**Background**

A firm that rents out spot-welding robots needs a floor-standing, six-axis robot arm for heavy welding guns. Its customers are car-body plants. The units run three shifts, move to a new customer every few months and are handled by whichever fork truck is free.

**Goals**

- Carry 300 kg on the tool flange at a reach of 2,496 mm to the wrist centre. The load's centre of gravity lies up to 200 mm ahead of the flange and 150 mm off its axis.
- Travel and speed, from foot to flange: ±185° at 105°/s; 135° at 101°/s; 275° at 107°/s; ±350° at 122°/s; ±122.5° at 113°/s; ±350° at 175°/s.
- Repeat a position within 0.1 mm.
- A replacement unit stands within 1 mm of the old one on the same floor plate.
- One fitter changes any motor on site and re-zeroes its axis within four hours. The firm stocks three types of motor at most.
- Works cost under €32,000 without the control cabinet, at 400 units a year.

**Constraints**

- The tool side follows ISO 9409-1-160 with eleven M10 threads.
- The gun is fed through the robot: weld current on three poles at 150 A, cooling water out and back, air at 6 bar, and fieldbus signals.
- Supply is 400 V. Protection is IP65, against weld spatter and grinding dust.
- The unit weighs at most 1,800 kg with its floor plate and gun supply. The plate fits in 2.0 × 1.4 m.
- Fork tines are 125 × 50 mm.
- The maker builds heavy machinery. Tooling may cost €20,000 a piece at most, and its largest milling machine is a gantry router that holds big bores only to about 0.1 mm.

The designer's answer:

### What 300 kg does at full stretch

I estimate the link arm at 180 kg, the forearm at 185 kg and the wrist at 120 kg. With the arm laid forward, they and the load ask about 13.1 kN m at the shoulder (A2) with the load at the flange. Moving its centre 200 mm ahead adds 300 × 9.81 × 0.2 = 0.6 kN m, so 13.7. The elbow (A3) holds 4.3 kN m of load and 1.5 of its own weight.

At the foot the static moment is about 16 kN m. I allow twice that for an emergency stop.

### Choices that shape the arm

| Question | Taken | Rejected, and why |
|---|---|---|
| Shoulder load | Gas-hydraulic cylinder that pulls | No balance: 13.7 kN m on a reducer rated for 7.0. Steel spring for 47 kN in a coil 190 mm across: about 26 turns of 31 mm wire, 800 mm when solid, but the pins come within 597 mm |
| Elbow drive | Motor and reducer at the elbow | Parallelogram driven from the shoulder: it folds flat within 180°, and 275° is asked |
| A4 and A5 motors | Behind the elbow | At the wrist: two 10.5 kg motors add about 0.25 kN m to A3's 5.8 and pass its rated 6.0 |
| A1 end stop | Ring dragged by a dog | Fixed stop: 370° doesn't fit in one turn |
| Large structure | Sand castings | Die castings: the dies pass the tooling limit |

### Six drives from two motors

The cost aim and the spares limit lead to one motor for A1 to A3 (30 N m, 4,500 rpm) and one for A4 to A6 (10 N m, 4,600 rpm). A4 and A5 also share a reducer size. All six reducers are bought cycloidal units, chosen for low backlash and because their two main bearings carry the joint.

| Axis | Torque to hold, kN m | Reducer rated, kN m | Motor × ratio, before losses, kN m | Speed at motor limit |
|---|---|---|---|---|
| A1 | inertia only | 6.3 | 30 × 256 = 7.7 | 105.5°/s |
| A2 | 13.7 − 8.8 = 4.9 with the arm forward; up to about 6 elsewhere in front, and 8.5 when stretched out backward | 7.0 | 30 × 265 = 8.0 | 101.9°/s |
| A3 | 5.8 | 6.0 | 30 × 250 = 7.5 | 108°/s |
| A4 | 1.4 | 1.9 | 10 × 224 = 2.2 | 123°/s |
| A5 | 1.4 | 1.9 | 10 × 239 = 2.4 | 115.6°/s |
| A6 | 0.44 | 1.1 | 10 × 156 = 1.6 | 177°/s |

The router's large pilot bores get 0.1 mm of play, so friction under the screws must carry the torque. At A2, the weaker side has sixteen M16 screws: about 16 × 114 kN × 0.12 × 0.115 m = 25 kN m, against a peak of 17.5. At A3, twelve M16 screws give 12 × 114 kN × 0.12 × 0.09 m = 14.8 kN m, just under the peak of 15.0. The wrist has less in hand: at A5, ten M10 screws give about 10 × 41 kN × 0.12 × 0.067 m = 3.3 kN m, enough for the 1.4 to hold but not for the reducer's peak of 4.7. Diamond-coated friction shims, 0.1 mm thick, therefore lie between the faces at the carriers of A3 to A6, and under the A5 reducer's case, where twelve M8 screws alone give 12 × 26 kN × 0.12 × 0.11 m = 4.1 kN m. A5's carrier asks the most friction of them, 0.12 × 4.7 / 3.3 = 0.17; such shims commonly reach 0.4 or more. Slip at A3 and in the wrist is still to be tested. The wrist's liquid sealant keeps to the spigots at these shims, and its tightness there is to be tested. The tilting load on the main bearings is still to be confirmed with the supplier.

### The pulling cylinder

Bore 70 and rod 38.1 mm leave 2,708 mm² on the rod side. Two 0.75 l accumulators hold 80 bar with the rod home and 175 bar with the arm forward: 17.5 MPa × 2,708 mm² = 47 kN, times a 0.185 m lever = 8.8 kN m.

I allow 270 bar for a fast stroke when hot, which is 73 kN.

- Barrel wall at the gland's thread relief, 4.5 mm: 27 × 70 / (2 × 4.5) = 210 MPa, in S355.
- Rear pivot pin, held at one end only, 38 mm at the root: 73 kN × 19 mm / 5,387 mm³ = 257 MPa, in quenched and tempered steel.

Neither sum covers fatigue, which has to be worked out here and at the M24 studs before release.

### A slim wrist with three drives in line

A4 and A5 each run through a long shaft and a spur stage. A5 continues in a tube through the hollow A4 reducer. A6's shaft runs inside that tube, so its motor sits on the wrist's axis, inside the forearm. That saves a third spur stage and costs access.

Mitre gears turn A5. A6 passes round the joint through mitre gears and three spur gears in a side case. The A5 reducer sits in one cheek of the swing frame; the ball bearing in the side case opposite only steadies it.

### Materials and processes at 400 a year

| Pieces | Material | Process and what it asks |
|---|---|---|
| Base, column, link arm, neck, swing frame, cylinder eyes | Ductile iron | Sand cast, machined; 1.5° draft, 3 mm stock on machined faces |
| Forearm, wrist cover, side case and cover | Aluminium A356 | The same; light where A2 and A3 must lift it |
| Wrist gear housing | Aluminium 6061-T6 | Turned from bar, seats milled |
| Gears | 16MnCr5 | Turned, hobbed, case-hardened, seats ground |
| Shafts, couplings, pivot pins, tool flange | 42CrMo4 | Turned |
| Trunnion, cylinder gland | C45 | Turned |
| Floor plate | S235, 25.4 mm | Plasma-cut, drilled, tapped and reamed |
| Connector box, lid, brackets | S235 | Laser-cut, folded |
| Hose housing | Aluminium 5052 | Laser-cut, folded |
| Hose clamps | Acetal | Cut from 25 mm plate and drilled |

The link arm is a hollow box with 13 mm walls, because the forearm hangs about 250 mm to one side and twists it.

### A foot that can be swapped

Eight M24 bolts on a 920 mm circle hold the base: 4 × 32 kN m / (8 × 0.92 m) = 17 kN each. A round pin and a diamond pin locate it. Two 142 × 96 mm pockets through the base take the forks.

### Nineteen leads through a turning foot

The leads rise through a 76 mm tube on A1's axis as a 48 mm bundle, held by one clamp on the base and one on the column. If only the 520 mm straight run twisted, 185° / 0.52 m = 356°/m; the leads are rated for 360. A slack loop below shares the twist over 807 mm and brings it towards 229°/m.

On the forearm, a spring draws the gun's hose back into a loop. The resolver board has its own sealed case inside the connector box.

### Building and servicing it

1. Join base, A1 reducer and column, draw in the harness and close its lower clamp, then bolt the base to the plate.
2. Add the A1 motor, the A2 reducer, the link arm and the A2 motor, then the forearm with the A3 reducer already in it and its friction shim on two guide studs, and the A3 motor.
3. Build the wrist aside with its friction shims laid in, push it into the forearm, then fit the long shafts and rear motors.
4. Pin the cylinder without pressure, then fill it. To hold the pressure when the pump comes off, and to let the oil off again, a shut-off valve must replace a port plug; the model lacks it.
5. Zero each axis with a probe, guided by a 4 mm bore across the joint to a drilled notch. Then fit the gun's supply.

### Check against the brief

| Target | Verdict |
|---|---|
| 300 kg with offset centre | Missed when stretched out backward, where A2 must hold about 8.5 kN m on a reducer rated for 7.0. A2 needs a reducer rated for at least 8.5 and a motor of its own, as fast as now but with more than 8,500 / 265 = 32 N m to cover losses; both cost money, weight and room, and the column and the link arm's hub have to be worked out anew round them. The model below has neither this reducer and motor nor the forearm's hatch yet, and its release waits for both. To be tested in front: the holding torques lie within the reducers' ratings, with the tool changer's 10 kg counted in the 300, but A3 has only 5.8 of 6.0 kN m on estimated masses, still to be worked out from the model, and the tilting load on the main bearings is to be confirmed |
| Reach 2,496 mm | Met: 350 + 1,150 × cos 5° + 1,000.8 = 2,496 |
| Travel | A1, A2 and A3 met: stops stand 1.5° beyond ±185°, 135° and 275°, with the harness's bending at shoulder and elbow to be tested; A4, A5 and A6 to be tested with the gun's hose fitted |
| Speeds | Within the motors' speed limits; to be tested at full load and stretch, where A3 briefly asks 5.8 kN m × 1.87 rad/s = 10.8 kW of a 6.3 kW motor: its torque curve and heat must be checked first, and a stronger motor fitted if they fall short |
| Repeatability 0.1 mm | To be tested |
| Three shifts | Life not shown: reducers, bearings, gears and harness need a sum on the firm's duty cycle |
| Swap within 1 mm | Met: with holes 0.1 mm out of place, two bases differ by 0.22 mm at the round pin and 0.36 at the diamond pin, so by 0.22 + 0.58 × 506 / 920 = 0.54 mm at worst on the foot |
| Motor change in four hours | Missed for A6, whose wrist must come out; others to be tested, with the arm propped because the brake leaves with the motor; no prop is in the model yet. The forearm needs a sealed hatch that lets A6's motor out sideways once A4's and A5's are drawn out with their long shafts; the stiffness lost is to be worked out, and the time for all three to be tested |
| Three motor types at most | Met: two, or three with A2's own motor; if A3 needs a stronger one too, it must share A2's type |
| ISO flange, 400 V | Met: eleven M10 and a pin on a 160 mm circle; 400 V motors |
| Gun supply | All lines fitted; heating of the 10 mm weld leads at 150 A to be worked out from their copper section and tested |
| IP65 | To be tested |
| 1,800 kg | Met by estimate: 1,120 + 420 + 40 = 1,580 kg |
| Plate in 2.0 × 1.4 m | Met: 1.75 × 1.21 m |
| Forks 125 × 50 mm | Met: pockets 142 × 96 mm |
| Tooling limit, router | Sand patterns to be quoted against €20,000. Router missed at the carriers' spigots of A1 to A3, which have 0.04 mm of play and need 0.1, as the case pilots have |
| €32,000 | Not costed, and suppliers' quotes are still to be asked for; shared motors and reducers, sand castings and folded sheet serve it |

Three weak spots stay open. Changing the A1 harness means lifting the robot off its plate. A swap error at the foot can grow to about 2 mm at the gun, so the cell's base frame is taught again. The firm has yet to agree to both. The harness has almost no twist in hand if the slack loop fails to share it; should a twist test show that, the straight run must grow.

design.py (build123d, millimetres) builds the pieces and their assembly, and ends with product, the parts list, where each made piece names the folder of its shop programs. Its other words: bodies: what moves as one, the first standing still; joins: how the copies of a body hold; joints: a tree, each at 0 in the pose drawn; stops: copies that meet at the end of a range; loops: pins that close a linkage; couples: gears, screws, belts and cables; followers: pushed along until they touch; springs: their two ends; cables: drawn only; order: each copy with the way it comes from, and how far; show: about six seconds of the product at work; stands: false if it is held, hung or bolted down; mounted: what a wall, door or bench holds; pushed: stays until it is moved on; yearly: how many are made in a year; spec: the ratings, loads, sizes and flows of such a product; drives: what moves each axis; tools: tool points with their payload; tolerances: datums, sizes and fits that matter, by piece. Part 1 of 5:

FILE: design.py
"""Each link is drawn in its own frame: origin on its joint, X forward along the link, Y to the robot's left."""
import math
from bisect import bisect
from collections import namedtuple
from functools import cache
from itertools import accumulate

from build123d import *


# ---------------------------------------------------------------- kinds of sizes

Seat = namedtuple("Seat", "plane d depth inner lead",
    defaults=(0, 0))  # round machined face, cleared depth above it; inner: the spigot left standing; lead: lead-in chamfer
Flat = namedtuple("Flat", "plane length width depth")  # oblong machined face
Holes = namedtuple("Holes", "plane spots d depth kind pitch", defaults=("drill", 0))  # kind: drill, jig (drilled under a jig), eased (mouth broken), tap, ream, bore or sink (flat floor)
Screws = namedtuple("Screws", "plane spots d length")  # the heads bear on the plane
Round = namedtuple("Round", "outside inside", defaults=((),))  # turned profiles, as (diameter, z)
Sheet = namedtuple("Sheet", "plane t corners holes flanges", defaults=((),))  # corners: (x, y, radius); holes: (x, y, d), or a list of corners
Flange = namedtuple("Flange", "start end angle corners holes flanges", defaults=((), ()))  # it leaves to the left of start to end
Gear = namedtuple("Gear", "module teeth start end")
Mitre = namedtuple("Mitre", "module teeth face front back hub bore key")  # front and back: from the cone's apex
Key = namedtuple("Key", "width length sunk")
Diamond = namedtuple("Diamond", "shank deep head length land")  # a locating pin whose head touches its hole with two narrow lands
Bearing = namedtuple("Bearing", "name bore outside width")
Motor = namedtuple("Motor", "name flange corner body length pilot circle screw shaft reach key kg")
Reducer = namedtuple("Reducer", "name length body flange flange_z case_screws carrier race recess carrier_screws bore cranks plate bearing disc ratio kg")


def facing(normal, x_dir):
    return lambda x=0, y=0, z=0: Plane((x, y, z), x_dir, normal)


UP, DOWN = facing((0, 0, 1), (1, 0, 0)), facing((0, 0, -1), (1, 0, 0))
LEFT, RIGHT = facing((0, 1, 0), (1, 0, 0)), facing((0, -1, 0), (1, 0, 0))
FRONT, BACK = facing((1, 0, 0), (0, 1, 0)), facing((-1, 0, 0), (0, 1, 0))
MIDDLE = ((0, 0),)


def polar(r, angle):
    return r * math.cos(math.radians(angle)), r * math.sin(math.radians(angle))


def circle_of(d, count):
    return tuple(polar(d / 2, (k + 0.5) * 360 / count) for k in range(count))


def grid(xs, ys):
    return tuple((x, y) for x in xs for y in ys)


def spun(plane, angle):
    return Plane(plane.location * Rot(0, 0, angle))


def radial(plane, r, angle):
    """The plane that looks outward from a plane's axis."""
    return Plane(plane.location * Rot(0, 0, angle) * Pos(r, 0, 0) * Rot(0, 90, 0))


def tangent(plane, r, angle, way):
    """The plane that looks round a plane's axis, way 1 or -1."""
    return Plane(plane.location * Rot(0, 0, angle) * Pos(r, 0, 0) * Rot(-90 * way, 0, 0))


def drafted(plane):
    """The plane, leaned to lie on a face that has draft against its x."""
    return Plane(plane.location * Rot(0, -DRAFT, 0))


def stepped(side, z, steps, lead):
    out = []
    for k, (d, end) in enumerate(steps):
        for near, at, way in ((k - 1, z, 1), (k + 1, end, -1)):
            rise = side * (d - steps[near][0]) / 2 if 0 <= near < len(steps) else lead
            c = 0 if rise <= 0.2 or not lead else rise if rise < lead + 0.4 else lead
            out += [(d - 2 * side * c, at), (d, at + way * c)][::way]
        z = end
    return tuple(p for p, q in zip(out, [None] + out) if q is None or math.dist(p, q) > 1e-6)


def shaft(z, *steps, lead=0.5):
    """An outside from z through steps (diameter, z of its end); every edge has a lead-in."""
    return stepped(1, z, steps, lead)


def bore(z, *steps, lead=0.5):
    return stepped(-1, z, steps, lead)


# ---------------------------------------------------------------- axes

PLATE_T = 25.4
SHOULDER_X, SHOULDER_Z = 350, 675
LINK_L = 1150
ARM_L, ARM_Z = 1000, -41
FLANGE_X = 240
POSE = {"A1": 0, "A2": -120, "A3": 145, "A4": 0, "A5": -75, "A6": 0}
RANGE = {"A1": (-185, 185), "A2": (-140, -5), "A3": (-120, 155), "A4": (-350, 350), "A5": (-122.5, 122.5), "A6": (-350, 350)}

BASE = Pos(0, 0, PLATE_T) * Rot(0, 0, 180)
COLUMN = BASE * Rot(0, 0, POSE["A1"])
LINK = COLUMN * Pos(SHOULDER_X, 0, SHOULDER_Z) * Rot(0, POSE["A2"], 0)
ARM = LINK * Pos(LINK_L, 0, 0) * Rot(0, POSE["A3"], 0)
NECK = ARM * Pos(ARM_L, 0, ARM_Z) * Rot(POSE["A4"], 0, 0)
HAND = NECK * Rot(0, POSE["A5"], 0)
TOOL = HAND * Pos(FLANGE_X, 0, 0) * Rot(POSE["A6"], 0, 0) * FRONT().location

# ---------------------------------------------------------------- standards and fits

PITCH = {3: 0.5, 4: 0.7, 5: 0.8, 6: 1, 8: 1.25, 10: 1.5, 12: 1.75, 16: 2, 24: 3}
CLEAR = {3: 3.4, 4: 4.5, 5: 5.5, 6: 6.6, 8: 9, 10: 11, 12: 13.5, 16: 17.5, 24: 26}
CAP_HEAD = {3: (5.5, 2.5), 4: (7, 3), 5: (8.5, 4), 6: (10, 5), 8: (13, 6), 10: (16, 8), 12: (18, 10), 16: (24, 14)}  # ISO 4762: head, socket
CLINCH = {4: (7.9, 5.4, 2), 5: (8.7, 6.4, 2), 6: (11, 8.7, 4)}  # self-clinching nuts: body, shank, height
WIDE_WASHER = (21, 8.4, 0, 4)  # DIN 7349, M8
# Screws are of class 10.9, those of the reducers of 12.9, and go in with thread locker.
# Plugs, ports, the cable tube and the wrist's joint faces get liquid sealant, which keeps to the spigots where a friction shim lies. Neither is drawn
DRAFT = 1.5
BLEND, SMALL_BLEND = 10, 5
STOCK = 3  # on the machined faces of castings
SLIP = 0.04  # off a spigot or a sliding shaft
PILOT_PLAY = 0.1  # for the large pilots, whose seats the router cuts
TIGHT = 0.012  # on a bearing's journal, and off its seat
PRESS = 0.03  # on a shaft in a pressed hub
BACKLASH = 0.05  # modules
BEND_R = 1.5  # thicknesses
CUTTER_R = 10  # corners of oblong faces
EDGE_BREAK, BRUSHED = 0.5, 0.3  # on cut edges that a hand meets: ground, countersunk or filed, and brushed on sheet too large to tumble

KEY_5, KEY_6, KEY_8 = Key(5, 12, 3), Key(6, 20, 3.5), Key(8, 40, 4)  # DIN 6885 A
B6002, B6802 = Bearing("BEARING 6002", 15, 32, 9), Bearing("BEARING 6802", 15, 24, 5)
B6004 = Bearing("ball bearing 6004-2RS, 20 x 42 x 12", 20, 42, 12)
B6804 = Bearing("ball bearing 6804-2RS, 20 x 32 x 7", 20, 32, 7)
B6907 = Bearing("ball bearing 6907-2RS, 35 x 55 x 10", 35, 55, 10)
B6812 = Bearing("ball bearing 6812-2RS, 60 x 78 x 10", 60, 78, 10)
B5008 = Bearing("sealed cylindrical roller bearing SL04 5008, 40 x 68 x 38", 40, 68, 38)
INPUT_SEAL, TUBE_SEAL, ROD_SEAL, PISTON_SEAL = (45, 62, 8), (85, 110, 12), (38.1, 46.1, 6), (60, 70, 7)  # shaft, bore, width
LIP = 1.2  # a seal's lip is this much under its shaft
CASE_RING, CASE_GROOVE = 3, (4, 2.5)  # O-ring on a reducer's pilot: cord, and the groove's width and depth
FACE_RING, FACE_GROOVE = 3, (4, 2.4)  # the same on the face of a carrier or of the A1 motor's pilot
FRICTION_T = 0.1  # of the diamond-coated shims that keep the joints of A3 to A6 from slipping
CLIP_15, CLIP_20 = (14.3, 1, 1.1), (19, 1.2, 1.3)  # DIN 471: groove, thickness, groove's width
OIL_D, OIL_PITCH, OIL_L = 18, 1.5, 10  # DIN 906
# Each gauge cartridge guides the round-ended feeler of the mastering probe across its joint to a notch in the other link
MASTERING = {"A2": -90, "A3": 90}  # where the feeler sinks deepest; the other axes stand at 0
CARTRIDGE_THREAD, CARTRIDGE_STUD = 8, 11
GAUGE_LUG_T, GAUGE_LUG_W, FEELER_WAY = 14, 26, 5
GAUGE_NOTCH = (8, 0.3)  # the point of a drill: its diameter, and how deep its lips go
SET_SCREW = 6
BIG_BUFFER, SMALL_BUFFER, FLAT_BUFFER, BUFFER_THREAD = (40, 30, 20), (30, 20, 20), (20, 8, 10), 8  # diameter, height, length of the stud

# ---------------------------------------------------------------- bought drive units

MAIN_MOTOR = Motor("AC servomotor 400 V 6.3 kW, 30 N m, 4500 rpm, with 24 V spring brake and resolver", 192, 250, 176, 255, 180, 215, 12, 28, 58, KEY_8, 27)
WRIST_MOTOR = Motor("AC servomotor 400 V 2.9 kW, 10 N m, 4600 rpm, with 24 V spring brake and resolver", 126, 165, 112, 250, 110, 145, 8, 19, 40, KEY_6, 10.5)
MOTOR_FLANGE_T, MOTOR_PILOT_H, MOTOR_CAP, MOTOR_BRAKE = 14, 4, 36, 56
SOCKET_OUT, SOCKET_APART, SOCKET_BACK, SOCKET_L, PLUG_L = 19, 26, 60, 30, 44  # M23 angle sockets: off the body, off the middle, from the motor's end

# Screw circles are (diameter, count, thread); z runs from the carrier's output face toward the input
R1 = Reducer("hollow cycloidal reducer 64 to 1, 6300 N m", 135, 380, 440, (20, 45), (410, 20, 12), 320, 356, 200, (270, 16, 16), 113, 215, 40, 22, 24, 64, 98)
R2 = Reducer("cycloidal reducer 265 to 1, 7000 N m", 150, 340, 395, (70, 100), (368, 24, 12), 280, 316, 150, (230, 16, 16), 48, 160, 44, 24, 28, 265, 92)
R3 = Reducer("cycloidal reducer 250 to 1, 6000 N m", 135, 276, 325, (45, 70), (300, 20, 12), 224, 256, 120, (180, 12, 16), 48, 130, 40, 22, 24, 250, 56)
R4 = Reducer("hollow cycloidal reducer 56 to 1, 1900 N m", 90, 200, 238, (5, 40), (219, 16, 8), 152, 172, 118, (134, 12, 10), 55, 104, 26, 12, 15, 56, 19)
R5 = R4._replace(name="cycloidal reducer 56 to 1, 1900 N m", flange_z=(50, 70), case_screws=(219, 12, 8), kg=18)
R6 = Reducer("cycloidal reducer 156 to 1, 1100 N m", 70, 160, 190, (14, 32), (175, 12, 8), 120, 142, 50, (76, 12, 10), 26, 72, 24, 10, 11, 156, 10.5)
RECESS_H, SPIGOT_H, CASE_Z, THROW = 5, 4, 5, 1.5
OILED = (R1, R2, R3)  # the wrist's reducers and gears are packed with grease in place of oil


def case_spots(r):
    return circle_of(*r.case_screws[:2])


def carrier_spots(r):
    return circle_of(*r.carrier_screws[:2])


def carrier_shim(r):
    """The friction shim on a carrier's face: outside, inside, holes and their diameter. It keeps clear of the O-ring."""
    return r.carrier - 2, r.recess + (22 if r in OILED else 1), carrier_spots(r), CLEAR[r.carrier_screws[2]]


A5_CASE_SHIM = (R5.flange - 2, R5.body + 2, case_spots(R5), CLEAR[R5.case_screws[2]])


def motor_screws(m, plane):
    return Screws(plane.offset(MOTOR_FLANGE_T), circle_of(m.circle, 4), m.screw, 30)


def motor_holes(m, plane):
    return Holes(plane, circle_of(m.circle, 4), m.screw, 19, "tap")


def spigot_seats(r, plane, depth=SPIGOT_H + STOCK + 1):
    """The face and the spigot that take a reducer's carrier."""
    return [Seat(plane.offset(SPIGOT_H), r.recess + 20, depth - SPIGOT_H), Seat(plane, r.carrier + 16, depth, r.recess - SLIP, 1)]


def tapped(screws, grip):
    """The threads for screws that pass through grip."""
    return Holes(screws.plane.offset(-grip), screws.spots, screws.d, math.ceil(screws.length - grip + 1.5 * PITCH[screws.d]), "tap")


def cleared(screws, grip):
    return Holes(screws.plane, screws.spots, CLEAR[screws.d], grip + 1)


def oil_hole(plane, depth):
    return Holes(plane, MIDDLE, OIL_D, depth, "tap", OIL_PITCH)


def cartridge_hole(plane):
    return Holes(plane, MIDDLE, CARTRIDGE_THREAD, CARTRIDGE_STUD + 2, "tap")


def gauge_notch(plane):
    return Holes(plane, MIDDLE, *GAUGE_NOTCH, "jig")


def buffer_hole(plane, buffer=BIG_BUFFER):
    return Holes(plane.offset(1), MIDDLE, BUFFER_THREAD, buffer[2] + 3, "tap")


# ---------------------------------------------------------------- floor plate and base

PLATE_X, PLATE_W, PLATE_R = (-655, 1095), 1210, 12
ANCHOR_D, ANCHOR_SPOTS = 18, grid((PLATE_X[0] + 60, -PLATE_X[0] - 60, PLATE_X[1] - 60), (60 - PLATE_W / 2, PLATE_W / 2 - 60))
FOOT, FOOT_R, FOOT_T, FOOT_CIRCLE, WASHER_T = 830, 195, 36, 920, 4
FOOT_WAIST, WAIST_R = 704, 440  # between the lobes, at front and back
FOOT_BOLTS = Screws(UP(z=FOOT_T + WASHER_T), tuple(polar(FOOT_CIRCLE / 2, corner + side) for corner in (45, 135, 225, 315) for side in (-7.5, 7.5)), 24, 65)
FOOT_PINS, FOOT_PIN = (polar(FOOT_CIRCLE / 2, 45), polar(FOOT_CIRCLE / 2, 225)), (20, 60)  # one round, one diamond
FOOT_PIN_DEEP, FOOT_PIN_POSITION = 24, 0.2
SWORD_PIN = Diamond(20.04, FOOT_PIN_DEEP, 19.87, FOOT_PIN[1], 4)  # the two holes' distance may stray by 0.36 either way
BASE_TOP, BASE_WALL, BASE_CONE, BASE_HUB = 205, 14, (670, 480), 330
POD_CORNERS, POD_ROOT_Y, POD_FLARE = ((215, 412), (102, 392)), 150, 22  # the fork pods: outer corner below and above, where they meet the cone, angle of their ends
FORK_Y, FORK_Z, FORK_POCKET = 307, 138, (142, 96)
A1_Z, BASE_HUB_T = 215, 30
A1_OUT = UP(z=A1_Z)
A1_CARRIER_SCREWS = Screws(DOWN(z=A1_Z - BASE_HUB_T), carrier_spots(R1), 16, 55)
TUBE_SEAT = 88
CABLE_TUBE = Round(shaft(A1_Z - BASE_HUB_T, (TUBE_SEAT + 2 * PRESS, A1_Z + SPIGOT_H), (88.9, 390), (TUBE_SEAL[0], 425)),
    bore(A1_Z - BASE_HUB_T, (76.2, 425), lead=2))
PORT_X, PORT_Z, PORT_W, PORT_D = -340, 120, 290, 90
BOX = Plane(Pos(PORT_X, 0, PORT_Z) * Rot(0, DRAFT, 0) * Plane((0, 0, 0), (0, -1, 0), (-1, 0, 0)).location)  # the connector box's wall: y up, z rearward
BOX_T, BOX_W, BOX_Y, BOX_DEEP = 3.04, 320, (-80, 205), (210, 135)
BOX_SCREWS = Screws(BOX.offset(BOX_T), grid((-105, 105), (-45, 45)), 8, 16)
A1_NOTCH = UP(254, -GAUGE_LUG_W / 2, 220)  # on a post beside the column's foot ring

# The harness takes A1's twist between two clamps: from the one behind the port it hangs in a slack loop, then rises straight to the one on the column
BUNDLE_D, TIE_SQUEEZE, TIE_W, TIE_H = 48, 1, 20, 50  # the clamp: what it takes off the bundle, its width, and from its seat to its middle
TIE_STUD, TIE_STUD_L, TIE_NUT, TIE_BOSS_D = 12, 18, (18, 10.8), 30
BASE_TIE = DOWN(-230, 0, PORT_Z + TIE_H)
SAG_Z, SAG_R, TWIST_L = 40, 70, 520  # the loop's lowest point, its bend, and the straight run above it

# The A1 stop: a dog under the column drags a ring round until its nose meets a sleeved pin, 186.5 degrees either way
DOG_RADII, DOG_HALF, DOG_T, DOG_FLOOR = (192, 220), 15, 25.4, 13
DOG_SPOTS = (case_spots(R1)[0], case_spots(R1)[-1])
DOG_TOP, DOG_HOLES = UP(DOG_SPOTS[0][0], 0, DOG_T), [(0, y) for _, y in DOG_SPOTS]
DOG_CUTS = [Holes(DOG_TOP, DOG_HOLES, CLEAR[12], DOG_T + 1), Holes(DOG_TOP, DOG_HOLES, 19, DOG_T - DOG_FLOOR, "sink")]
DRAG_Z, DRAG_T, DRAG_HUB, DRAG_PLAY, DRAG_D, DRAG_NOSE_R, DRAG_NOSE_HALF, DRAG_TRAVEL = 206.5, 12.7, 324, 0.6, 376, 258, 6.5, 28
STOP1_R, STOP1_Z, STOP_PIN, STOP_PIN_DEEP, STOP_BOSS_D, STOP_SLEEVE_D = 243, 204, (25, 50), 32, 54, 40
STOP_SPOTS = tuple(polar(STOP1_R, 180 + way * (DRAG_TRAVEL + DRAG_NOSE_HALF + math.degrees(math.asin(STOP_SLEEVE_D / 2 / STOP1_R)))) for way in (-1, 1))
BASE_CUTS = [
    Seat(DOWN(), 1030, STOCK + 1, 520), Seat(A1_CARRIER_SCREWS.plane, BASE_HUB - 20, STOCK + 1, 230),
    *spigot_seats(R1, A1_OUT), Seat(UP(z=A1_Z - BASE_HUB_T - STOCK - 1), TUBE_SEAT, BASE_HUB_T + SPIGOT_H + STOCK + 1, 0, 0.3),
    *(Seat(UP(x, y, FOOT_T), 50, STOCK + 1) for x, y in FOOT_BOLTS.spots), Holes(UP(z=FOOT_T), FOOT_BOLTS.spots, CLEAR[24], FOOT_T + 1, "jig"),
    Holes(DOWN(), tuple((x, -y) for x, y in FOOT_PINS), FOOT_PIN[0] + 0.03, FOOT_T + 4, "ream"), cleared(A1_CARRIER_SCREWS, BASE_HUB_T),
    Seat(UP(z=DRAG_Z), DRAG_HUB + 50, 12, DRAG_HUB), Seat(UP(z=DRAG_Z), BASE_CONE[1] + 4, 2, DRAG_HUB + 40),
    *(Seat(UP(x, y, STOP1_Z), STOP_BOSS_D + 4, STOCK + 2) for x, y in STOP_SPOTS), Holes(UP(z=STOP1_Z), STOP_SPOTS, STOP_PIN[0] - PRESS, STOP_PIN_DEEP, "ream"),
    tapped(BOX_SCREWS, BOX_T), gauge_notch(A1_NOTCH),
    Seat(BASE_TIE, TIE_BOSS_D + 4, STOCK + 1), tapped(Screws(BASE_TIE, MIDDLE, TIE_STUD, TIE_STUD_L), 0)]

# ---------------------------------------------------------------- rotating column

# Rows of a sculpted body: x, lowest and highest z, y on the right and on the left, fullness, lean of the left flank
COLUMN_ROWS = ((-532, 604, 626, -110, 25, 3, 0), (-522, 576, 654, -150, 50, 3.5, 0), (-495, 546, 684, -160, 62, 4, 0), (-450, 524, 698, -162, 76, 4.5, 0),
    (-380, 492, 703, -162, 112, 5, 0), (-290, 440, 708, -160, 152, 5, 0.04), (-190, 392, 716, -156, 178, 5, 0.08), (-70, 372, 740, -140, 192, 5, 0.14),
    (40, 368, 786, -84, 190, 5, 0.2), (150, 380, 838, -50, 176, 5, 0.26), (250, 414, 878, -38, 150, 5, 0.32), (350, 452, 895, -36, 118, 5, 0.3),
    (430, 470, 880, -36, 92, 5, 0.22), (500, 514, 836, -36, 70, 5, 0.12), (545, 573, 777, -36, 54, 5, 0.05), (566, 633, 717, -32, 40, 4, 0),
    (570, 662, 688, -22, 26, 3, 0))
COLUMN_ROOM = ((-506, 584, 646, -110, 26, 3, 0), (-486, 558, 674, -140, 50, 4, 0), (-445, 537, 685, -146, 65, 4.5, 0), (-370, 502, 690, -148, 103, 5, 0),
    (-290, 456, 695, -147, 138, 5, 0.04), (-190, 412, 703, -143, 165, 5, 0.08), (-70, 408, 726, -126, 178, 5, 0.13), (40, 408, 771, -68, 176, 5, 0.19),
    (150, 410, 820, -22, 162, 5, 0.25), (255, 432, 826, -12, 133, 5, 0.31))
RING_D, RING_Z = 470, 240
RING_DOME = ((RING_D, 326), (438, 400), (330, 462))
NOTCH, NOTCH_Z = (30, 48, 15), 290  # width, height, depth
DECK_Z, A1_MOTOR_Z = 392, 420
TUBE_SEAL_SEAT = DOWN(z=DECK_Z + TUBE_SEAL[2])
A1_PINION_TEETH, A1_WHEEL_TEETH = Gear(3, 22, 358, 386), Gear(3, 88, 361, 383)
A1_MOTOR_X = -A1_WHEEL_TEETH.module * (A1_PINION_TEETH.teeth + A1_WHEEL_TEETH.teeth) / 2
A1_MOTOR = spun(UP(A1_MOTOR_X, 0, A1_MOTOR_Z), 180)
A1_PINION = Round(shaft(A1_PINION_TEETH.start, (72, A1_PINION_TEETH.end), (48, A1_MOTOR_Z - MOTOR_PILOT_H - 1)),
    bore(A1_PINION_TEETH.start, (MAIN_MOTOR.shaft - PRESS, A1_MOTOR_Z - MOTOR_PILOT_H - 1)))
A1_PINION_SCREW = BACK(-MAIN_MOTOR.shaft / 2 - SET_SCREW, 0, A1_PINION_TEETH.end + 15)
A1_PINION_CUTS = [Holes(A1_PINION_SCREW.offset(5), MIDDLE, SET_SCREW, 13, "tap")]
A1_RECESS_H = MOTOR_PILOT_H + FACE_GROOVE[1]  # an O-ring lies under the motor's pilot
A1_INPUT_D, A1_WEB_T = 110, 10
A1_WHEEL = Round(shaft(A1_WHEEL_TEETH.start, (270, A1_WHEEL_TEETH.end)),
    bore(A1_WHEEL_TEETH.start, (A1_INPUT_D, A1_WHEEL_TEETH.start + A1_WEB_T), (170, A1_WHEEL_TEETH.end)))
A1_WHEEL_SCREWS = Screws(UP(z=A1_WHEEL_TEETH.start + A1_WEB_T), circle_of(136, 6), 8, 20)
A1_CASE_CIRCLE = Screws(DOWN(z=A1_Z + R1.flange_z[0]), case_spots(R1), 12, 45)
A1_CASE_SCREWS = A1_CASE_CIRCLE._replace(spots=case_spots(R1)[1:-1])
DOG_SCREWS = Screws(A1_CASE_CIRCLE.plane.offset(DOG_FLOOR), DOG_SPOTS, 12, 55)
HATCH = ((48, 0), (20, 80), (-70, 122), (-190, 124), (-280, 104), (-360, 56), (-392, 0), (-355, -66), (-270, -110), (-170, -116), (-70, -109),
    (15, -58))  # the opening on top
RECESS = ((514, 680), (470, 792), (355, 838), (240, 785), (168, 675), (150, 570), (205, 522), (340, 512), (460, 556))  # round the A2 motor, as x and z
WINDOW, WINDOW_FACET = ((-62, 628), (-182, 492), (-318, 528), (-275, 622)), ((30, 730), (-172, 462), (-345, 505), (-290, 650))
A2_Y, A2_MOTOR_Y = -120, 62
A2_FACE_Y = A2_Y + R2.flange_z[1]
A2_OUT = LEFT(SHOULDER_X, A2_Y, SHOULDER_Z)
A2_MOTOR = spun(LEFT(SHOULDER_X, A2_MOTOR_Y, SHOULDER_Z), 180)
A2_CASE_SCREWS = Screws(RIGHT(SHOULDER_X, A2_Y + R2.flange_z[0], SHOULDER_Z), case_spots(R2), 12, 50)
A2_SEAL = A2_MOTOR.offset(-RECESS_H - INPUT_SEAL[2])
A2_LEAD_WAY, A2_BUSH = FRONT(162, 108, 600), (56, 36, 40)  # from the column's room into the recess; its rubber bush: hole, bore, length
STOP2_R, STOP2_Y, STOP2_SECTOR = 240, -47, (-88, 8)  # the link arm's stop cam, in degrees from its centre line
STOP2_GAP = math.degrees(BIG_BUFFER[1] / STOP2_R) + 1.5
STOP2_LUGS = (STOP2_SECTOR[1] - RANGE["A2"][0] + STOP2_GAP, STOP2_SECTOR[0] - RANGE["A2"][1] - STOP2_GAP)
PIVOT_X, PIVOT_Z, BALANCER_Y = -450, 615, -232
PIN_SHANK, REAR_PIN_DEEP, FRONT_PIN_DEEP, PIN_HEAD, REAR_HEAD_L = 38, 60, 46, 50, 12
PIN_Y = BALANCER_Y + B5008.width / 2
REAR_PIN, TAIL_HOLE = RIGHT(PIVOT_X, PIN_Y, PIVOT_Z), LEFT(PIVOT_X, 130, PIVOT_Z)
PIN_OUT = B5008.width + REAR_HEAD_L + WIDE_WASHER[3]
PIN_SCREW = Screws(REAR_PIN.offset(PIN_OUT), MIDDLE, 8, 130)  # right through the rear pin
HOSE_D, CLAMP_W, CLAMP_H, CLAMP_T, CLAMP_GAP, CLAMP_PLATE_T = 70, 112, 46, 25, 0.5, 3.04
CLAMP_SPOTS = ((0, -45), (0, 45))
CUFF_GROOVE = CLAMP_T + 1.5  # takes a clamp cut from the thickest plate
LEFT_CLAMP, CLAMP_PAD = spun(LEFT(-352, 156, 590), -32), (30, 118)
BRACKET_T = 7.94
BRACKET_FOOT = RIGHT(-335, -166, 520)
BRACKET_DROP, BRACKET_OUT, BRACKET_W = 90, 235, 70
BRACKET_SCREWS = Screws(BRACKET_FOOT.offset(BRACKET_T), ((-18, 0), (18, 0)), 8, 20)
RIGHT_CLAMP = UP(BRACKET_FOOT.origin.X, -340, BRACKET_FOOT.origin.Z - BRACKET_DROP + BRACKET_T)
TIE_FOOT = spun(UP(z=A1_MOTOR_Z - STOCK), 115)  # the harness bracket stands in a recess of the deck, under the hatch
TIE_BRACKET_T, TIE_BRACKET_W, TIE_FOOT_R, TIE_FOOT_PLAY = 4.76, 48, (42, 89), 0.3  # the recess lies between the two radii
TIE_SCREWS = Screws(TIE_FOOT.offset(TIE_BRACKET_T), grid((77,), (-12, 12)), 8, 16)
TIE_RECESS = Flat(Plane(TIE_FOOT.location * Pos(sum(TIE_FOOT_R) / 2, 0)), TIE_FOOT_R[1] - TIE_FOOT_R[0] + 2 * TIE_FOOT_PLAY,
    TIE_BRACKET_W + 2 * TIE_FOOT_PLAY, 2 * STOCK + 1)
TIE_Z = SAG_Z + SAG_R + TWIST_L + TIE_W / 2
COLUMN_TIE = Plane(TIE_FOOT.location * Plane((TIE_H, 0, TIE_Z - TIE_FOOT.origin.Z), (0, 0, 1), (-1, 0, 0)).location)


def clamp_screws(plane, length):
    return Screws(plane.offset(2 * CLAMP_H + CLAMP_PLATE_T), CLAMP_SPOTS, 8, length)


COLUMN_PLUGS = [*(radial(UP(z=z), r, angle) for z, r, angle in ((370, 226, -117), (335, 233, -81))), LEFT(SHOULDER_X, A2_MOTOR_Y + STOCK, SHOULDER_Z + 142),
    LEFT(SHOULDER_X, A2_MOTOR_Y + STOCK, SHOULDER_Z - 142)]
A2_GAUGE_ANGLE = 45
COLUMN_CARTRIDGES = [drafted(spun(A1_NOTCH, 90)).offset(40),  # A1's, in a lug on the foot ring
    Plane(LEFT(SHOULDER_X, 0, SHOULDER_Z).location * Pos(*polar(STOP2_R, -A2_GAUGE_ANGLE)))]  # A2's, in a lug beside the link arm's stop cam
COLUMN_CUTS = [
    Seat(DOWN(z=RING_Z), RING_D + 10, 12, 360), Seat(DOWN(z=A1_Z + R1.flange_z[1]), R1.flange + 3, A1_Z + R1.flange_z[1] - RING_Z, 350),
    Seat(DOWN(z=A1_Z + R1.flange_z[1] + 18), R1.body + PILOT_PLAY, 18, 340, 1), tapped(A1_CASE_CIRCLE, R1.flange_z[1] - R1.flange_z[0]),
    Flat(A1_MOTOR, MAIN_MOTOR.flange + 2, MAIN_MOTOR.flange + 2, STOCK + 1),
    Seat(A1_MOTOR.offset(-A1_RECESS_H), MAIN_MOTOR.pilot + PILOT_PLAY, A1_RECESS_H, 0, 1), motor_holes(MAIN_MOTOR, A1_MOTOR),
    Seat(TUBE_SEAL_SEAT, TUBE_SEAL[1], TUBE_SEAL[2], 0, 1),
    Seat(RIGHT(SHOULDER_X, A2_FACE_Y, SHOULDER_Z), R2.flange + 9, STOCK + 1, 320),
    Seat(RIGHT(SHOULDER_X, A2_FACE_Y + 18, SHOULDER_Z), R2.body + PILOT_PLAY, 18, 300, 1), tapped(A2_CASE_SCREWS, R2.flange_z[1] - R2.flange_z[0]),
    Seat(A2_MOTOR, MAIN_MOTOR.corner + 4, STOCK + 1), Seat(A2_MOTOR.offset(-RECESS_H), MAIN_MOTOR.pilot + PILOT_PLAY, RECESS_H, 0, 1),
    motor_holes(MAIN_MOTOR, A2_MOTOR),
    Seat(A2_SEAL, INPUT_SEAL[1], INPUT_SEAL[2], 0, 1), Seat(A2_SEAL.offset(-20), 52, 20),
    Seat(REAR_PIN, 70, STOCK + 1), Seat(REAR_PIN.offset(-REAR_PIN_DEEP - 4), PIN_SHANK, REAR_PIN_DEEP + 4, 0, 0.3), tapped(PIN_SCREW, PIN_OUT + REAR_PIN_DEEP + 4),
    Flat(LEFT_CLAMP, 44, 132, STOCK + 1), tapped(clamp_screws(LEFT_CLAMP, 110), 2 * CLAMP_H + CLAMP_PLATE_T), Flat(BRACKET_FOOT, 84, 56, STOCK + 1),
    tapped(BRACKET_SCREWS, BRACKET_T), TIE_RECESS, tapped(TIE_SCREWS, TIE_BRACKET_T),
    *(oil_hole(plane.offset(6), 50) for plane in COLUMN_PLUGS), *map(cartridge_hole, COLUMN_CARTRIDGES)]
COLUMN_RIMS = [DOWN(z=RING_Z), LEFT_CLAMP]  # the machined faces whose rims lie open to the hand

# ---------------------------------------------------------------- link arm

LINK_MID, LINK_WALL = -215, 13
LINK_ROWS = ((-62, -178, 178, -232, -110, 4, 0), (-20, -200, 190, -268, -96, 4.5, 0), (60, -205, 190, -294, -86, 5, 0), (190, -192, 184, -307, -82, 5, 0),
    (330, -163, 171, -319, -118, 5, 0), (500, -131, 152, -331, -158, 5, 0), (700, -109, 137, -334, -174, 5, 0), (880, -111, 134, -326, -174, 5, 0),
    (1040, -140, 147, -310, -170, 5, 0), (1150, -156, 156, -297, -170, 5, 0), (1215, -142, 142, -290, -170, 5, 0), (1268, -102, 102, -280, -172, 4.5, 0),
    (1298, -49, 49, -264, -178, 4, 0), (1306, -14, 14, -240, -192, 3, 0))
LINK_ROOM = tuple((x, low + LINK_WALL, high - LINK_WALL, right + LINK_WALL, left - LINK_WALL, n, lean)
    for x, low, high, right, left, n, lean in LINK_ROWS[2:10])
HUB2_D, HUB3_D, HUB_T, HUB_WALL, HUB_GAP = 432, 356, 26, 12, 6
ARCH_D, EYE_POCKET_D = 320, 226
HARNESS_EXIT, HARNESS_EXIT_D = UP(930, -238, 137), 60
A3_Y = -165
A3_FACE_Y = A3_Y + R3.flange_z[1]
A2_CARRIER_SCREWS = Screws(RIGHT(0, A2_Y - HUB_T), carrier_spots(R2), 16, 50)
A3_CARRIER_SCREWS = Screws(RIGHT(LINK_L, A3_Y - HUB_T), carrier_spots(R3), 16, 50)
CRANK_X, CRANK_Z, EAR_D, EAR_Y = 45, 200, 100, (-264, -298)  # the counterbalance's pin
FRONT_PIN = RIGHT(CRANK_X, PIN_Y, CRANK_Z)
KEEPER = RIGHT(CRANK_X + 33, EAR_Y[1] + 2, CRANK_Z)  # its washer laps over the front pin's head
KEEPER_SCREW = Screws(KEEPER.offset(WIDE_WASHER[3]), MIDDLE, 8, 14)
STOP3_R, STOP3_Y, STOP3_LUG = 204, -142, 6
STOP3_GAP = math.degrees(SMALL_BUFFER[1] / STOP3_R) + 1.5
STOP3_SECTOR = (RANGE["A3"][1] - 180 + STOP3_LUG + STOP3_GAP, RANGE["A3"][0] + 180 - STOP3_LUG - STOP3_GAP)
A2_BUFFERS = [tangent(RIGHT(y=STOP2_Y), STOP2_R, angle, way) for angle, way in zip(STOP2_SECTOR, (-1, 1))]
A3_BUFFERS = [tangent(RIGHT(y=STOP3_Y), STOP3_R, angle, way) for angle, way in zip(STOP3_SECTOR, (-1, 1))]
A2_NOTCH = Plane(LEFT(y=A2_FACE_Y - HUB_GAP).location * Pos(*polar(STOP2_R, -MASTERING["A2"] - A2_GAUGE_ANGLE)))  # on the stop cam
LINK_CUTS = [
    Seat(LEFT(0, A2_FACE_Y - HUB_GAP), 540, STOCK + 1, 390), *spigot_seats(R2, LEFT(0, A2_Y)), *spigot_seats(R3, LEFT(LINK_L, A3_Y - FRICTION_T)),
    Seat(A2_CARRIER_SCREWS.plane, 270, STOCK + 1, 190), cleared(A2_CARRIER_SCREWS, HUB_T), Seat(A3_CARRIER_SCREWS.plane, 216, STOCK + 1, 140),
    cleared(A3_CARRIER_SCREWS, HUB_T),
    Seat(FRONT_PIN, PIN_HEAD, PIN_Y - EAR_Y[1], 0, 1), Holes(FRONT_PIN, MIDDLE, PIN_SHANK, FRONT_PIN_DEEP + 2, "bore"),
    Seat(KEEPER, WIDE_WASHER[0] + 5, STOCK), tapped(KEEPER_SCREW, WIDE_WASHER[3]), Holes(LEFT(770, -160), MIDDLE, 38, 30, "jig")]
LINK_RIMS = [LEFT(0, A2_FACE_Y - HUB_GAP)]

# ---------------------------------------------------------------- forearm

ARM_BACK, ARM_WALL, ARM_SIDE = -170, 10, 112
A4_X = 775
NOSE_X = A4_X - R4.flange_z[1]
ARM_ROWS = ((-182, -188, 106, -76, 80, 5, 0), (-100, -198, 120, -88, 99, 5, 0), (0, -197, 126, -90, 104, 4.5, 0), (150, -182, 114, -98, 106, 4, 0),
    (330, -168, 93, -111, 112, 3, 0), (520, -162, 80, -118, 118, 2.2, 0), (640, -160, 78, -119, 119, 2, 0), (745, -160, 78, -119, 119, 2, 0))
ARM_ROOM = ((-147, -180, 100, -70, 76, 5, 0), *((x, low + ARM_WALL, high - ARM_WALL, right + ARM_WALL, min(left - ARM_WALL, 78 + max(x, 0) / 13), n, lean)
        for x, low, high, right, left, n, lean in ARM_ROWS[1:7]), (706, -144, 62, -103, 103, 2, 0))
DRUM_D, DRUM_Y = 334, -17
A3_OUT = LEFT(0, A3_Y)
A3_MOTOR = spun(LEFT(0, ARM_SIDE), 90)
A3_CASE_SCREWS = Screws(RIGHT(0, A3_Y + R3.flange_z[0]), case_spots(R3), 12, 45)
A3_FLOOR_Y = A3_Y + R3.length + 2
A3_SEAL = RIGHT(0, A3_FLOOR_Y + INPUT_SEAL[2])
A4_OUT = BACK(A4_X, 0, ARM_Z)
A4_CASE_SCREWS = Screws(FRONT(A4_X - R4.flange_z[0], 0, ARM_Z), case_spots(R4), 8, 50)
A4_PINION_TEETH, A4_WHEEL_TEETH = Gear(1.5, 20, 662, 680), Gear(1.5, 80, 663, 679)
A5_PINION_TEETH, A5_WHEEL_TEETH = Gear(1.5, 19, 640, 658), Gear(1.5, 81, 641, 657)
SHAFT_OFF = A4_WHEEL_TEETH.module * (A4_PINION_TEETH.teeth + A4_WHEEL_TEETH.teeth) / 2
A4_MOTOR, A5_MOTOR = (BACK(ARM_BACK, 0, ARM_Z + way * SHAFT_OFF) for way in (1, -1))
STAY_T, STAY_X, STAY_FLANGE = 4.76, (-112, 162), 46
GROMMET, GROMMET_Y, GROMMET_Z = 40, (215, 162), 118  # for air and bus, and for water and weld current
STAY_SCREWS = Screws(LEFT(0, ARM_SIDE + STAY_T), grid([x - 30 for x in STAY_X], (-70, 5, 80)), 8, 20)
PANEL_FOOT = LEFT(290, 120, ARM_Z)
PANEL_SCREWS = Screws(PANEL_FOOT.offset(STAY_T), ((0, -30), (0, 30)), 8, 20)
ARM_PLUGS = [radial(RIGHT(y=-48), DRUM_D / 2, angle) for angle in (72, 108)]
ARM_CARTRIDGE = drafted(radial(RIGHT(y=STOP3_Y), STOP3_R + 20 + STOP3_Y * math.tan(math.radians(DRAFT)), 18))  # in the stop cam
A3_NOTCH = Plane(Pos(LINK_L, 0, 0) * Rot(0, MASTERING["A3"], 0) * ARM_CARTRIDGE.location).offset(-41)  # on the link arm's hood
A6_LEAD_WAY, A6_BUSH = DOWN(-40, 45, -200), (32, 23, 18)
HARNESS_D, HARNESS_CLIP, CLIP_H = 50, spun(UP(-156, -42, 106), 90), 40
ARM_CUTS = [
    Seat(RIGHT(0, A3_FACE_Y), HUB3_D + 6, 12, 250), Seat(RIGHT(0, A3_FACE_Y + 18), R3.body + PILOT_PLAY, 18, 236, 1),
    tapped(A3_CASE_SCREWS, R3.flange_z[1] - R3.flange_z[0]),
    Seat(A3_SEAL, INPUT_SEAL[1], INPUT_SEAL[2], 0, 1), Seat(A3_SEAL.offset(-7), 52, 7),
    Flat(LEFT(0, ARM_SIDE, -5), 350, 230, STOCK + 1), Seat(A3_MOTOR.offset(-RECESS_H), MAIN_MOTOR.pilot + PILOT_PLAY, RECESS_H, 0, 1),
    motor_holes(MAIN_MOTOR, A3_MOTOR), tapped(STAY_SCREWS, STAY_T),
    Flat(PANEL_FOOT, 70, 110, STOCK + 1), tapped(PANEL_SCREWS, STAY_T),
    Seat(FRONT(NOSE_X, 0, ARM_Z), 250, 11, 170), Seat(FRONT(NOSE_X - 32, 0, ARM_Z), R4.body + PILOT_PLAY, 32, 160, 1),
    tapped(A4_CASE_SCREWS, R4.flange_z[1] - R4.flange_z[0]),
    Flat(BACK(ARM_BACK, 0, ARM_Z), 200, 330, 13), *(Seat(plane.offset(-26), WRIST_MOTOR.pilot + PILOT_PLAY, 26, 70, 1) for plane in (A4_MOTOR, A5_MOTOR)),
    *(motor_holes(WRIST_MOTOR, plane) for plane in (A4_MOTOR, A5_MOTOR)),
    Holes(A6_LEAD_WAY, MIDDLE, A6_BUSH[0], 30, "jig"), Holes(HARNESS_CLIP.offset(4), MIDDLE, BUFFER_THREAD, 17, "tap"),
    *(oil_hole(plane, 30) for plane in ARM_PLUGS), cartridge_hole(ARM_CARTRIDGE), Holes(ARM_CARTRIDGE, MIDDLE, FEELER_WAY, 33, "jig"),
    *map(buffer_hole, A3_BUFFERS)]
ARM_RIMS = [BACK(ARM_BACK), LEFT(0, ARM_SIDE), PANEL_FOOT]
LINK_CUTS += [*map(buffer_hole, A2_BUFFERS), gauge_notch(A2_NOTCH), gauge_notch(A3_NOTCH)]

# ---------------------------------------------------------------- wrist drive, along the forearm's X

GEARBOX_X, GEARBOX_FLOOR, GEARBOX_STEP, A6_MOTOR_X = A4_X - R4.length, 637, 610, 548
A6_MOTOR = BACK(A6_MOTOR_X, 0, ARM_Z)
TUBE_BACK = 623
HEAD_BEARING_X, PINION_BEARING_X = GEARBOX_FLOOR - B6004.width, A6_MOTOR_X + 8  # a pinion runs in one bearing behind its head, and one at the housing's back
GEARBOX = Round(shaft(A6_MOTOR_X, (192, GEARBOX_STEP), (198, GEARBOX_X), (R4.race - SLIP, GEARBOX_X + 3)),
    bore(A6_MOTOR_X, (WRIST_MOTOR.pilot, A6_MOTOR_X + 6), (96, GEARBOX_STEP), (50, TUBE_BACK), (B6907.outside - TIGHT, GEARBOX_FLOOR),
        (132, GEARBOX_X + 3)))
GEARBOX_SCREWS = Screws(DOWN(z=GEARBOX_STEP), tuple(polar(92, a) for a in (0, 55, 125, 180, 235, 305)), 6, 90)
GEARBOX_CUTS = [cleared(GEARBOX_SCREWS, 38)._replace(kind="jig"), cleared(GEARBOX_SCREWS._replace(plane=UP(z=GEARBOX_X)), 38),
    motor_holes(WRIST_MOTOR, DOWN(z=A6_MOTOR_X)), *(Seat(DOWN(x, y, GEARBOX_STEP), 20, GEARBOX_STEP - A6_MOTOR_X) for x, y in GEARBOX_SCREWS.spots),
    *(cut for y in (-SHAFT_OFF, SHAFT_OFF) for cut in (
    Seat(UP(0, y, GEARBOX_FLOOR), B6004.outside + 1, GEARBOX_X + 3 - GEARBOX_FLOOR), Seat(UP(0, y, HEAD_BEARING_X), B6004.outside - TIGHT, B6004.width),
    Seat(UP(0, y, HEAD_BEARING_X - 2), 37, 2), Seat(DOWN(0, y, HEAD_BEARING_X - 1), 29, HEAD_BEARING_X - 1 - PINION_BEARING_X - B6804.width),
    Seat(DOWN(0, y, PINION_BEARING_X), 35, PINION_BEARING_X - A6_MOTOR_X), Seat(DOWN(0, y, PINION_BEARING_X + B6804.width), B6804.outside - TIGHT, B6804.width)))]
PINION_BACK, COUPLING_L = 498, 60
SHAFT_D, SHAFT_END = 20.637, 29
COUPLING = Round(shaft(0, (32, COUPLING_L)), bore(0, (WRIST_MOTOR.shaft, COUPLING_L)))
COUPLING_SCREW = BACK(-WRIST_MOTOR.shaft / 2 - SET_SCREW, 0, COUPLING_L / 4)
COUPLING_CUTS = [Holes(COUPLING_SCREW.offset(1), MIDDLE, SET_SCREW, 10, "tap")]
SHAFT_X = (ARM_BACK + WRIST_MOTOR.reach + 2, PINION_BACK - 2)
SHAFT_FIT, PINION_SHANK = WRIST_MOTOR.shaft + PRESS, WRIST_MOTOR.shaft - SLIP  # pressed into a coupling, and sliding in one
LONG_SHAFT = Round(shaft(SHAFT_X[0], (SHAFT_FIT, SHAFT_X[0] + SHAFT_END), (SHAFT_D, SHAFT_X[1] - SHAFT_END), (SHAFT_FIT, SHAFT_X[1]), lead=0.3))
LONG_SHAFT_KEYS = [(KEY_6, SHAFT_FIT, SHAFT_X[0] + SHAFT_END / 2), (KEY_6, SHAFT_FIT, SHAFT_X[1] - SHAFT_END / 2)]
A4_PINION, A5_PINION = (Round(shaft(PINION_BACK, (PINION_SHANK, PINION_BEARING_X - 5), (B6804.bore + TIGHT, GEARBOX_FLOOR), (23, g.start),
        (g.module * (g.teeth + 2), g.end), lead=0.3)) for g in (A4_PINION_TEETH, A5_PINION_TEETH))
PINION_KEYS = [(KEY_6, WRIST_MOTOR.shaft, PINION_BACK + SHAFT_END / 2)]
PINION_GROOVE = (CLIP_20[0], PINION_BEARING_X - CLIP_20[2], PINION_BEARING_X)
A4_INPUT_D, A4_INPUT_BORE, A4_WHEEL_BORE = 52, 40, 49
A4_WHEEL = Round(shaft(A4_WHEEL_TEETH.start, (123, A4_WHEEL_TEETH.end), (70, GEARBOX_X - 1)), bore(A4_WHEEL_TEETH.start, (A4_WHEEL_BORE, GEARBOX_X - 1)))
A5_WHEEL = Round(shaft(TUBE_BACK + B6907.width, (47, A5_WHEEL_TEETH.start), (124.5, A5_WHEEL_TEETH.end)),
    bore(TUBE_BACK + B6907.width, (B6907.bore + TIGHT - PRESS, A5_WHEEL_TEETH.end)))
BIG_MITRE, SMALL_MITRE = Mitre(2.5, 30, 12, 31, 58, 46, B6907.bore + TIGHT - PRESS, KEY_6), Mitre(2, 20, 8, 15, 30, 25, 14, KEY_5)
TUBE_FRONT, TUBE_BEARING_X = ARM_L - BIG_MITRE.front, ARM_L - BIG_MITRE.back - B6907.width
A5_TUBE = Round(shaft(TUBE_BACK, (B6907.bore + TIGHT, A5_WHEEL_TEETH.end), (38.1, TUBE_BEARING_X), (B6907.bore + TIGHT, TUBE_FRONT), lead=0.3),
    bore(TUBE_BACK, (22.225, TUBE_FRONT - 2 * B6802.width), (B6802.outside - TIGHT, TUBE_FRONT), lead=0.3))
A5_TUBE_KEYS = [(KEY_6, B6907.bore, A5_WHEEL_TEETH.end - 12), (KEY_6, B6907.bore, TUBE_FRONT - 15)]
A6_SHAFT_BACK = A6_MOTOR_X + WRIST_MOTOR.reach + 2
A6_SHAFT = Round(shaft(A6_SHAFT_BACK, (PINION_SHANK, A6_SHAFT_BACK + SHAFT_END), (SHAFT_D, TUBE_FRONT - 14), (18, TUBE_FRONT - 2 * B6802.width),
        (B6802.bore + TIGHT, ARM_L - SMALL_MITRE.back), (SMALL_MITRE.bore + PRESS, ARM_L - SMALL_MITRE.front), lead=0.3))
MITRE_KEY_AT = (SMALL_MITRE.front + SMALL_MITRE.back) / 2
A6_SHAFT_KEYS = [(KEY_6, SHAFT_FIT, A6_SHAFT_BACK + SHAFT_END / 2), (KEY_5, SMALL_MITRE.bore, ARM_L - MITRE_KEY_AT)]

# ---------------------------------------------------------------- wrist neck and swing frame, about the wrist centre

HEAD_D, HEAD_Y, CHAMBER_D, NECK_D = 156, 52, 110, 94
NECK_X, NECK_FLANGE_D, NECK_FLANGE_T = A4_X - ARM_L, 160, 20
NECK_MOUTH = (74, NECK_X + 32)  # diameter, x of its floor
NECK_SCREWS = Screws(FRONT(NECK_X + NECK_FLANGE_T), carrier_spots(R4), 10, 35)
A5_OUT = LEFT(0, HEAD_Y)
A4_FACE, A5_FACE = BACK(NECK_X + FRICTION_T), A5_OUT.offset(-FRICTION_T)  # the neck's faces, under their friction shims
TRUNNION_SPOTS = tuple(p for p in carrier_spots(R5) if p[0] > -60)
SIDE_Y, SIDE_FLOOR, SIDE_RIM, SIDE_COVER_T = 86, 100, 122, 11  # the side case, measured to the right
TRUNNION_SCREWS = Screws(RIGHT(0, -63), TRUNNION_SPOTS, 10, 130)
A4_GAUGE_R, A5_GAUGE_R, A6_GAUGE_R = 93, 94, 87  # of the notches, from their axes
NECK_CARTRIDGE, NECK_LUG_R = FRONT(NECK_X + NECK_FLANGE_T, -A4_GAUGE_R), A4_GAUGE_R + 11  # in a lug on the flange
A4_NOTCH = DOWN(-A4_GAUGE_R, 0, CASE_Z)  # the A4 reducer is ordered with it in its case
A5_NOTCH, SIDE_CARTRIDGE = RIGHT(-A5_GAUGE_R, -NECK_D / 2), RIGHT(-A5_GAUGE_R, -SIDE_Y - GAUGE_LUG_T)
A5_BUFFERS = [side(-156, 0, way * NECK_D / 2) for side, way in ((UP, 1), (DOWN, -1))]

NECK_CUTS = [
    *spigot_seats(R5, A5_FACE), Seat(LEFT(0, -1), CHAMBER_D, HEAD_Y + SPIGOT_H + 1, 70), Seat(RIGHT(0, -HEAD_Y), HEAD_D + 12, STOCK + 1, 90),
    Seat(RIGHT(0, 0), CHAMBER_D, HEAD_Y, 70, 1), Holes(RIGHT(0, -HEAD_Y), TRUNNION_SPOTS, CLEAR[10], 2 * HEAD_Y + 1, "jig"),
    *spigot_seats(R4, A4_FACE, 11), Holes(BACK(NECK_X - SPIGOT_H), MIDDLE, 50, SPIGOT_H - NECK_X - 44),
    Seat(BACK(NECK_MOUTH[1]), NECK_MOUTH[0], NECK_MOUTH[1] - NECK_X + SPIGOT_H, 36, 1),
    Holes(BACK(NECK_MOUTH[1]), MIDDLE, B6907.outside - TIGHT, -NECK_MOUTH[1] - BIG_MITRE.back, "bore"),
    Holes(BACK(NECK_X), NECK_SCREWS.spots, CLEAR[10], NECK_FLANGE_T + 6), cartridge_hole(NECK_CARTRIDGE), gauge_notch(A5_NOTCH),
    *(buffer_hole(plane, FLAT_BUFFER) for plane in A5_BUFFERS)]
NECK_BACK_FACE = Seat(NECK_SCREWS.plane, 2 * NECK_LUG_R + 6, 12, 114)
NECK_RIMS = [NECK_SCREWS.plane, A4_FACE, A5_FACE, RIGHT(0, -HEAD_Y)]
TRANSFER_TEETH, IDLER_TEETH = Gear(2, 21, SIDE_FLOOR + 2, SIDE_FLOOR + 18), Gear(2, 36, SIDE_FLOOR + 3, SIDE_FLOOR + 17)
IDLER_X = TRANSFER_TEETH.module * (TRANSFER_TEETH.teeth + IDLER_TEETH.teeth) / 2
CROSS_X = 2 * IDLER_X
SLEEVE_D, SLEEVE_COLLAR = 48, (54, 4)
CROSS_BORE = bore(SMALL_MITRE.back, (B6002.outside - TIGHT, SMALL_MITRE.back + B6002.width), (28, SIDE_FLOOR - B6002.width), (B6002.outside - TIGHT, SIDE_FLOOR))
TRUNNION = Round(shaft(SMALL_MITRE.back, (44, HEAD_Y - SPIGOT_H), (CHAMBER_D - PILOT_PLAY, HEAD_Y), (HEAD_D - 2, SIDE_Y - 4), (66, SIDE_Y),
        (B6812.bore + TIGHT, SIDE_FLOOR)), CROSS_BORE)
TRUNNION_CUTS = [Holes(UP(z=SIDE_Y - 4), TRUNNION_SPOTS, CLEAR[10], SIDE_Y - 3 - HEAD_Y),
    Holes(UP(z=SIDE_Y - 4), TRUNNION_SPOTS, 17, SIDE_Y - 4 + TRUNNION_SCREWS.plane.origin.Y, "sink")]
SLEEVE = Round(shaft(SMALL_MITRE.back, (SLEEVE_D - SLIP, SIDE_Y - SLEEVE_COLLAR[1]), (SLEEVE_COLLAR[0], SIDE_Y), (SLEEVE_D - SLIP, SIDE_FLOOR)),
    CROSS_BORE)
TRANSFER = Round(shaft(SMALL_MITRE.front, (SMALL_MITRE.bore + PRESS, SMALL_MITRE.back), (B6002.bore + TIGHT, SIDE_FLOOR), (20, TRANSFER_TEETH.start),
        (46, TRANSFER_TEETH.end), lead=0.3))
TRANSFER_KEYS = [(KEY_5, SMALL_MITRE.bore, MITRE_KEY_AT)]
IDLER_BEARING_Y = SIDE_FLOOR + 6
IDLER = Round(shaft(IDLER_TEETH.start, (76, IDLER_TEETH.end)), bore(IDLER_TEETH.start, (28, IDLER_BEARING_Y), (B6002.outside - TIGHT, IDLER_TEETH.end)))
IDLER_PIN_D = 12
IDLER_PIN = Round(shaft(SIDE_Y + 1, (IDLER_PIN_D + PRESS, SIDE_FLOOR), (19, IDLER_BEARING_Y), (B6002.bore, IDLER_BEARING_Y + B6002.width + 4)))
IDLER_GROOVE = (CLIP_15[0], IDLER_BEARING_Y + B6002.width, IDLER_BEARING_Y + B6002.width + CLIP_15[2])
SIDE_R, SIDE_END, SIDE_ROOMS = 73, (150, 54), ((0, 96), (IDLER_X, 84), (CROSS_X, 54))
SIDE_SCREWS = Screws(RIGHT(0, 10 - SIDE_RIM), grid((CROSS_X - 10, CROSS_X + 16), (-36, 36)), 8, 40)
SIDE_COVER_SCREWS = Screws(RIGHT(0, -SIDE_RIM - 6), ((-58, 0), *grid((-8,), (-58, 58)), *grid((76,), (-47, 47))), 5, 16)
SIDE_CASE_CUTS = [
    Flat(LEFT(22, -SIDE_Y), 272, 160, STOCK + 1), Seat(LEFT(0, -SIDE_Y - B6812.width), B6812.outside - TIGHT, B6812.width, 0, 0.5),
    Seat(LEFT(0, -SIDE_FLOOR - 4), 73, 8), Seat(LEFT(CROSS_X, -SIDE_FLOOR - 4), SLEEVE_D, SIDE_FLOOR + 4 - SIDE_Y, 0, 0.5),
    Holes(LEFT(IDLER_X, -SIDE_Y), MIDDLE, IDLER_PIN_D, SIDE_FLOOR + 2 - SIDE_Y, "ream"), Flat(RIGHT(38, -SIDE_RIM), 240, 160, STOCK + 1),
    *(Seat(RIGHT(x, -SIDE_FLOOR), d, SIDE_RIM - SIDE_FLOOR) for x, d in SIDE_ROOMS),
    Holes(RIGHT(0, -SIDE_RIM), SIDE_SCREWS.spots, CLEAR[8], SIDE_RIM + 1 - SIDE_Y, "jig"), Holes(RIGHT(0, -SIDE_RIM), SIDE_SCREWS.spots, 15, 10, "sink"),
    tapped(SIDE_COVER_SCREWS, 6), cartridge_hole(SIDE_CARTRIDGE)]
SIDE_COVER_CUTS = [Flat(LEFT(38, -SIDE_RIM), 240, 160, STOCK + 1), *(Seat(LEFT(x, -SIDE_RIM - 4), d, 4) for x, d in SIDE_ROOMS),
    Holes(RIGHT(0, -SIDE_RIM - SIDE_COVER_T), SIDE_COVER_SCREWS.spots, 10, SIDE_COVER_T - 6, "sink"), cleared(SIDE_COVER_SCREWS, 6)._replace(kind="jig")]
HAND_ROWS = ((80, -34, 34, -90, 92, 5, 0), (96, -56, 56, -92, 98, 5, 0), (114, -80, 80, -94, 102, 3.6, 0), (136, -100, 100, -99, 105, 2.6, 0),
    (162, -106, 106, -106, 106, 2.05, 0), (190, -106, 106, -106, 106, 2, 0), (220, -105, 105, -105, 105, 2, 0))
CHEEK_D, CHEEK_Y, HAND_X, A6_X = 250, (57, HEAD_Y + R5.flange_z[0] - FRICTION_T), (82, 212), 216
A6_OUT = BACK(A6_X)
A5_CASE_SCREWS = Screws(LEFT(0, HEAD_Y + R5.flange_z[1]), case_spots(R5), 8, 35)
A6_CASE_SCREWS = Screws(FRONT(A6_X - R6.flange_z[0]), case_spots(R6), 8, 30)
A6_GAUGE_ANGLE, A6_GAUGE_BACK = -60, 27  # between two case screws; the feeler slants at 45 degrees to the tool flange's back
HAND_BOSS = radial(FRONT(A6_X - A6_GAUGE_BACK), A6_GAUGE_R + A6_GAUGE_BACK, A6_GAUGE_ANGLE)
HAND_CARTRIDGE = Plane(HAND_BOSS.location * Rot(0, 45, 0))
HAND_CUTS = [
    Seat(LEFT(0, CHEEK_Y[1]), CHEEK_D + 3, 9, 170), Seat(LEFT(0, HEAD_Y + 1), R5.body, CHEEK_Y[1] - HEAD_Y - 1, 160, 1),
    tapped(A5_CASE_SCREWS, R5.flange_z[1] - R5.flange_z[0]),
    Seat(FRONT(HAND_X[1]), 224, 9, 140), Seat(FRONT(A6_X - R6.flange_z[1]), R6.flange + 2, HAND_X[1] - A6_X + R6.flange_z[1], 140),
    Seat(FRONT(A6_X - R6.length - 1), R6.body, R6.length + 1 - R6.flange_z[1], 0, 1), Holes(FRONT(A6_X - R6.length - 1), MIDDLE, 50, 26),
    tapped(A6_CASE_SCREWS, R6.flange_z[1] - R6.flange_z[0]),
    Flat(RIGHT(CROSS_X - 2, -SIDE_Y), 82, 150, 22), Seat(RIGHT(CROSS_X, SLEEVE_COLLAR[1] - SIDE_Y), SLEEVE_COLLAR[0] + 1, SLEEVE_COLLAR[1]),
    Holes(RIGHT(CROSS_X, -SIDE_Y), MIDDLE, SLEEVE_D, SIDE_Y + 26, "bore"), tapped(SIDE_SCREWS, SIDE_RIM - 10 - SIDE_Y), cartridge_hole(HAND_CARTRIDGE),
    Holes(HAND_CARTRIDGE, MIDDLE, FEELER_WAY, 29, "jig")]
DOME_H, DOME_EDGE, DOME_WALL = 68, 44, 5  # the round cover: at its middle, at its edge
DOME = LEFT(0, CHEEK_Y[1])
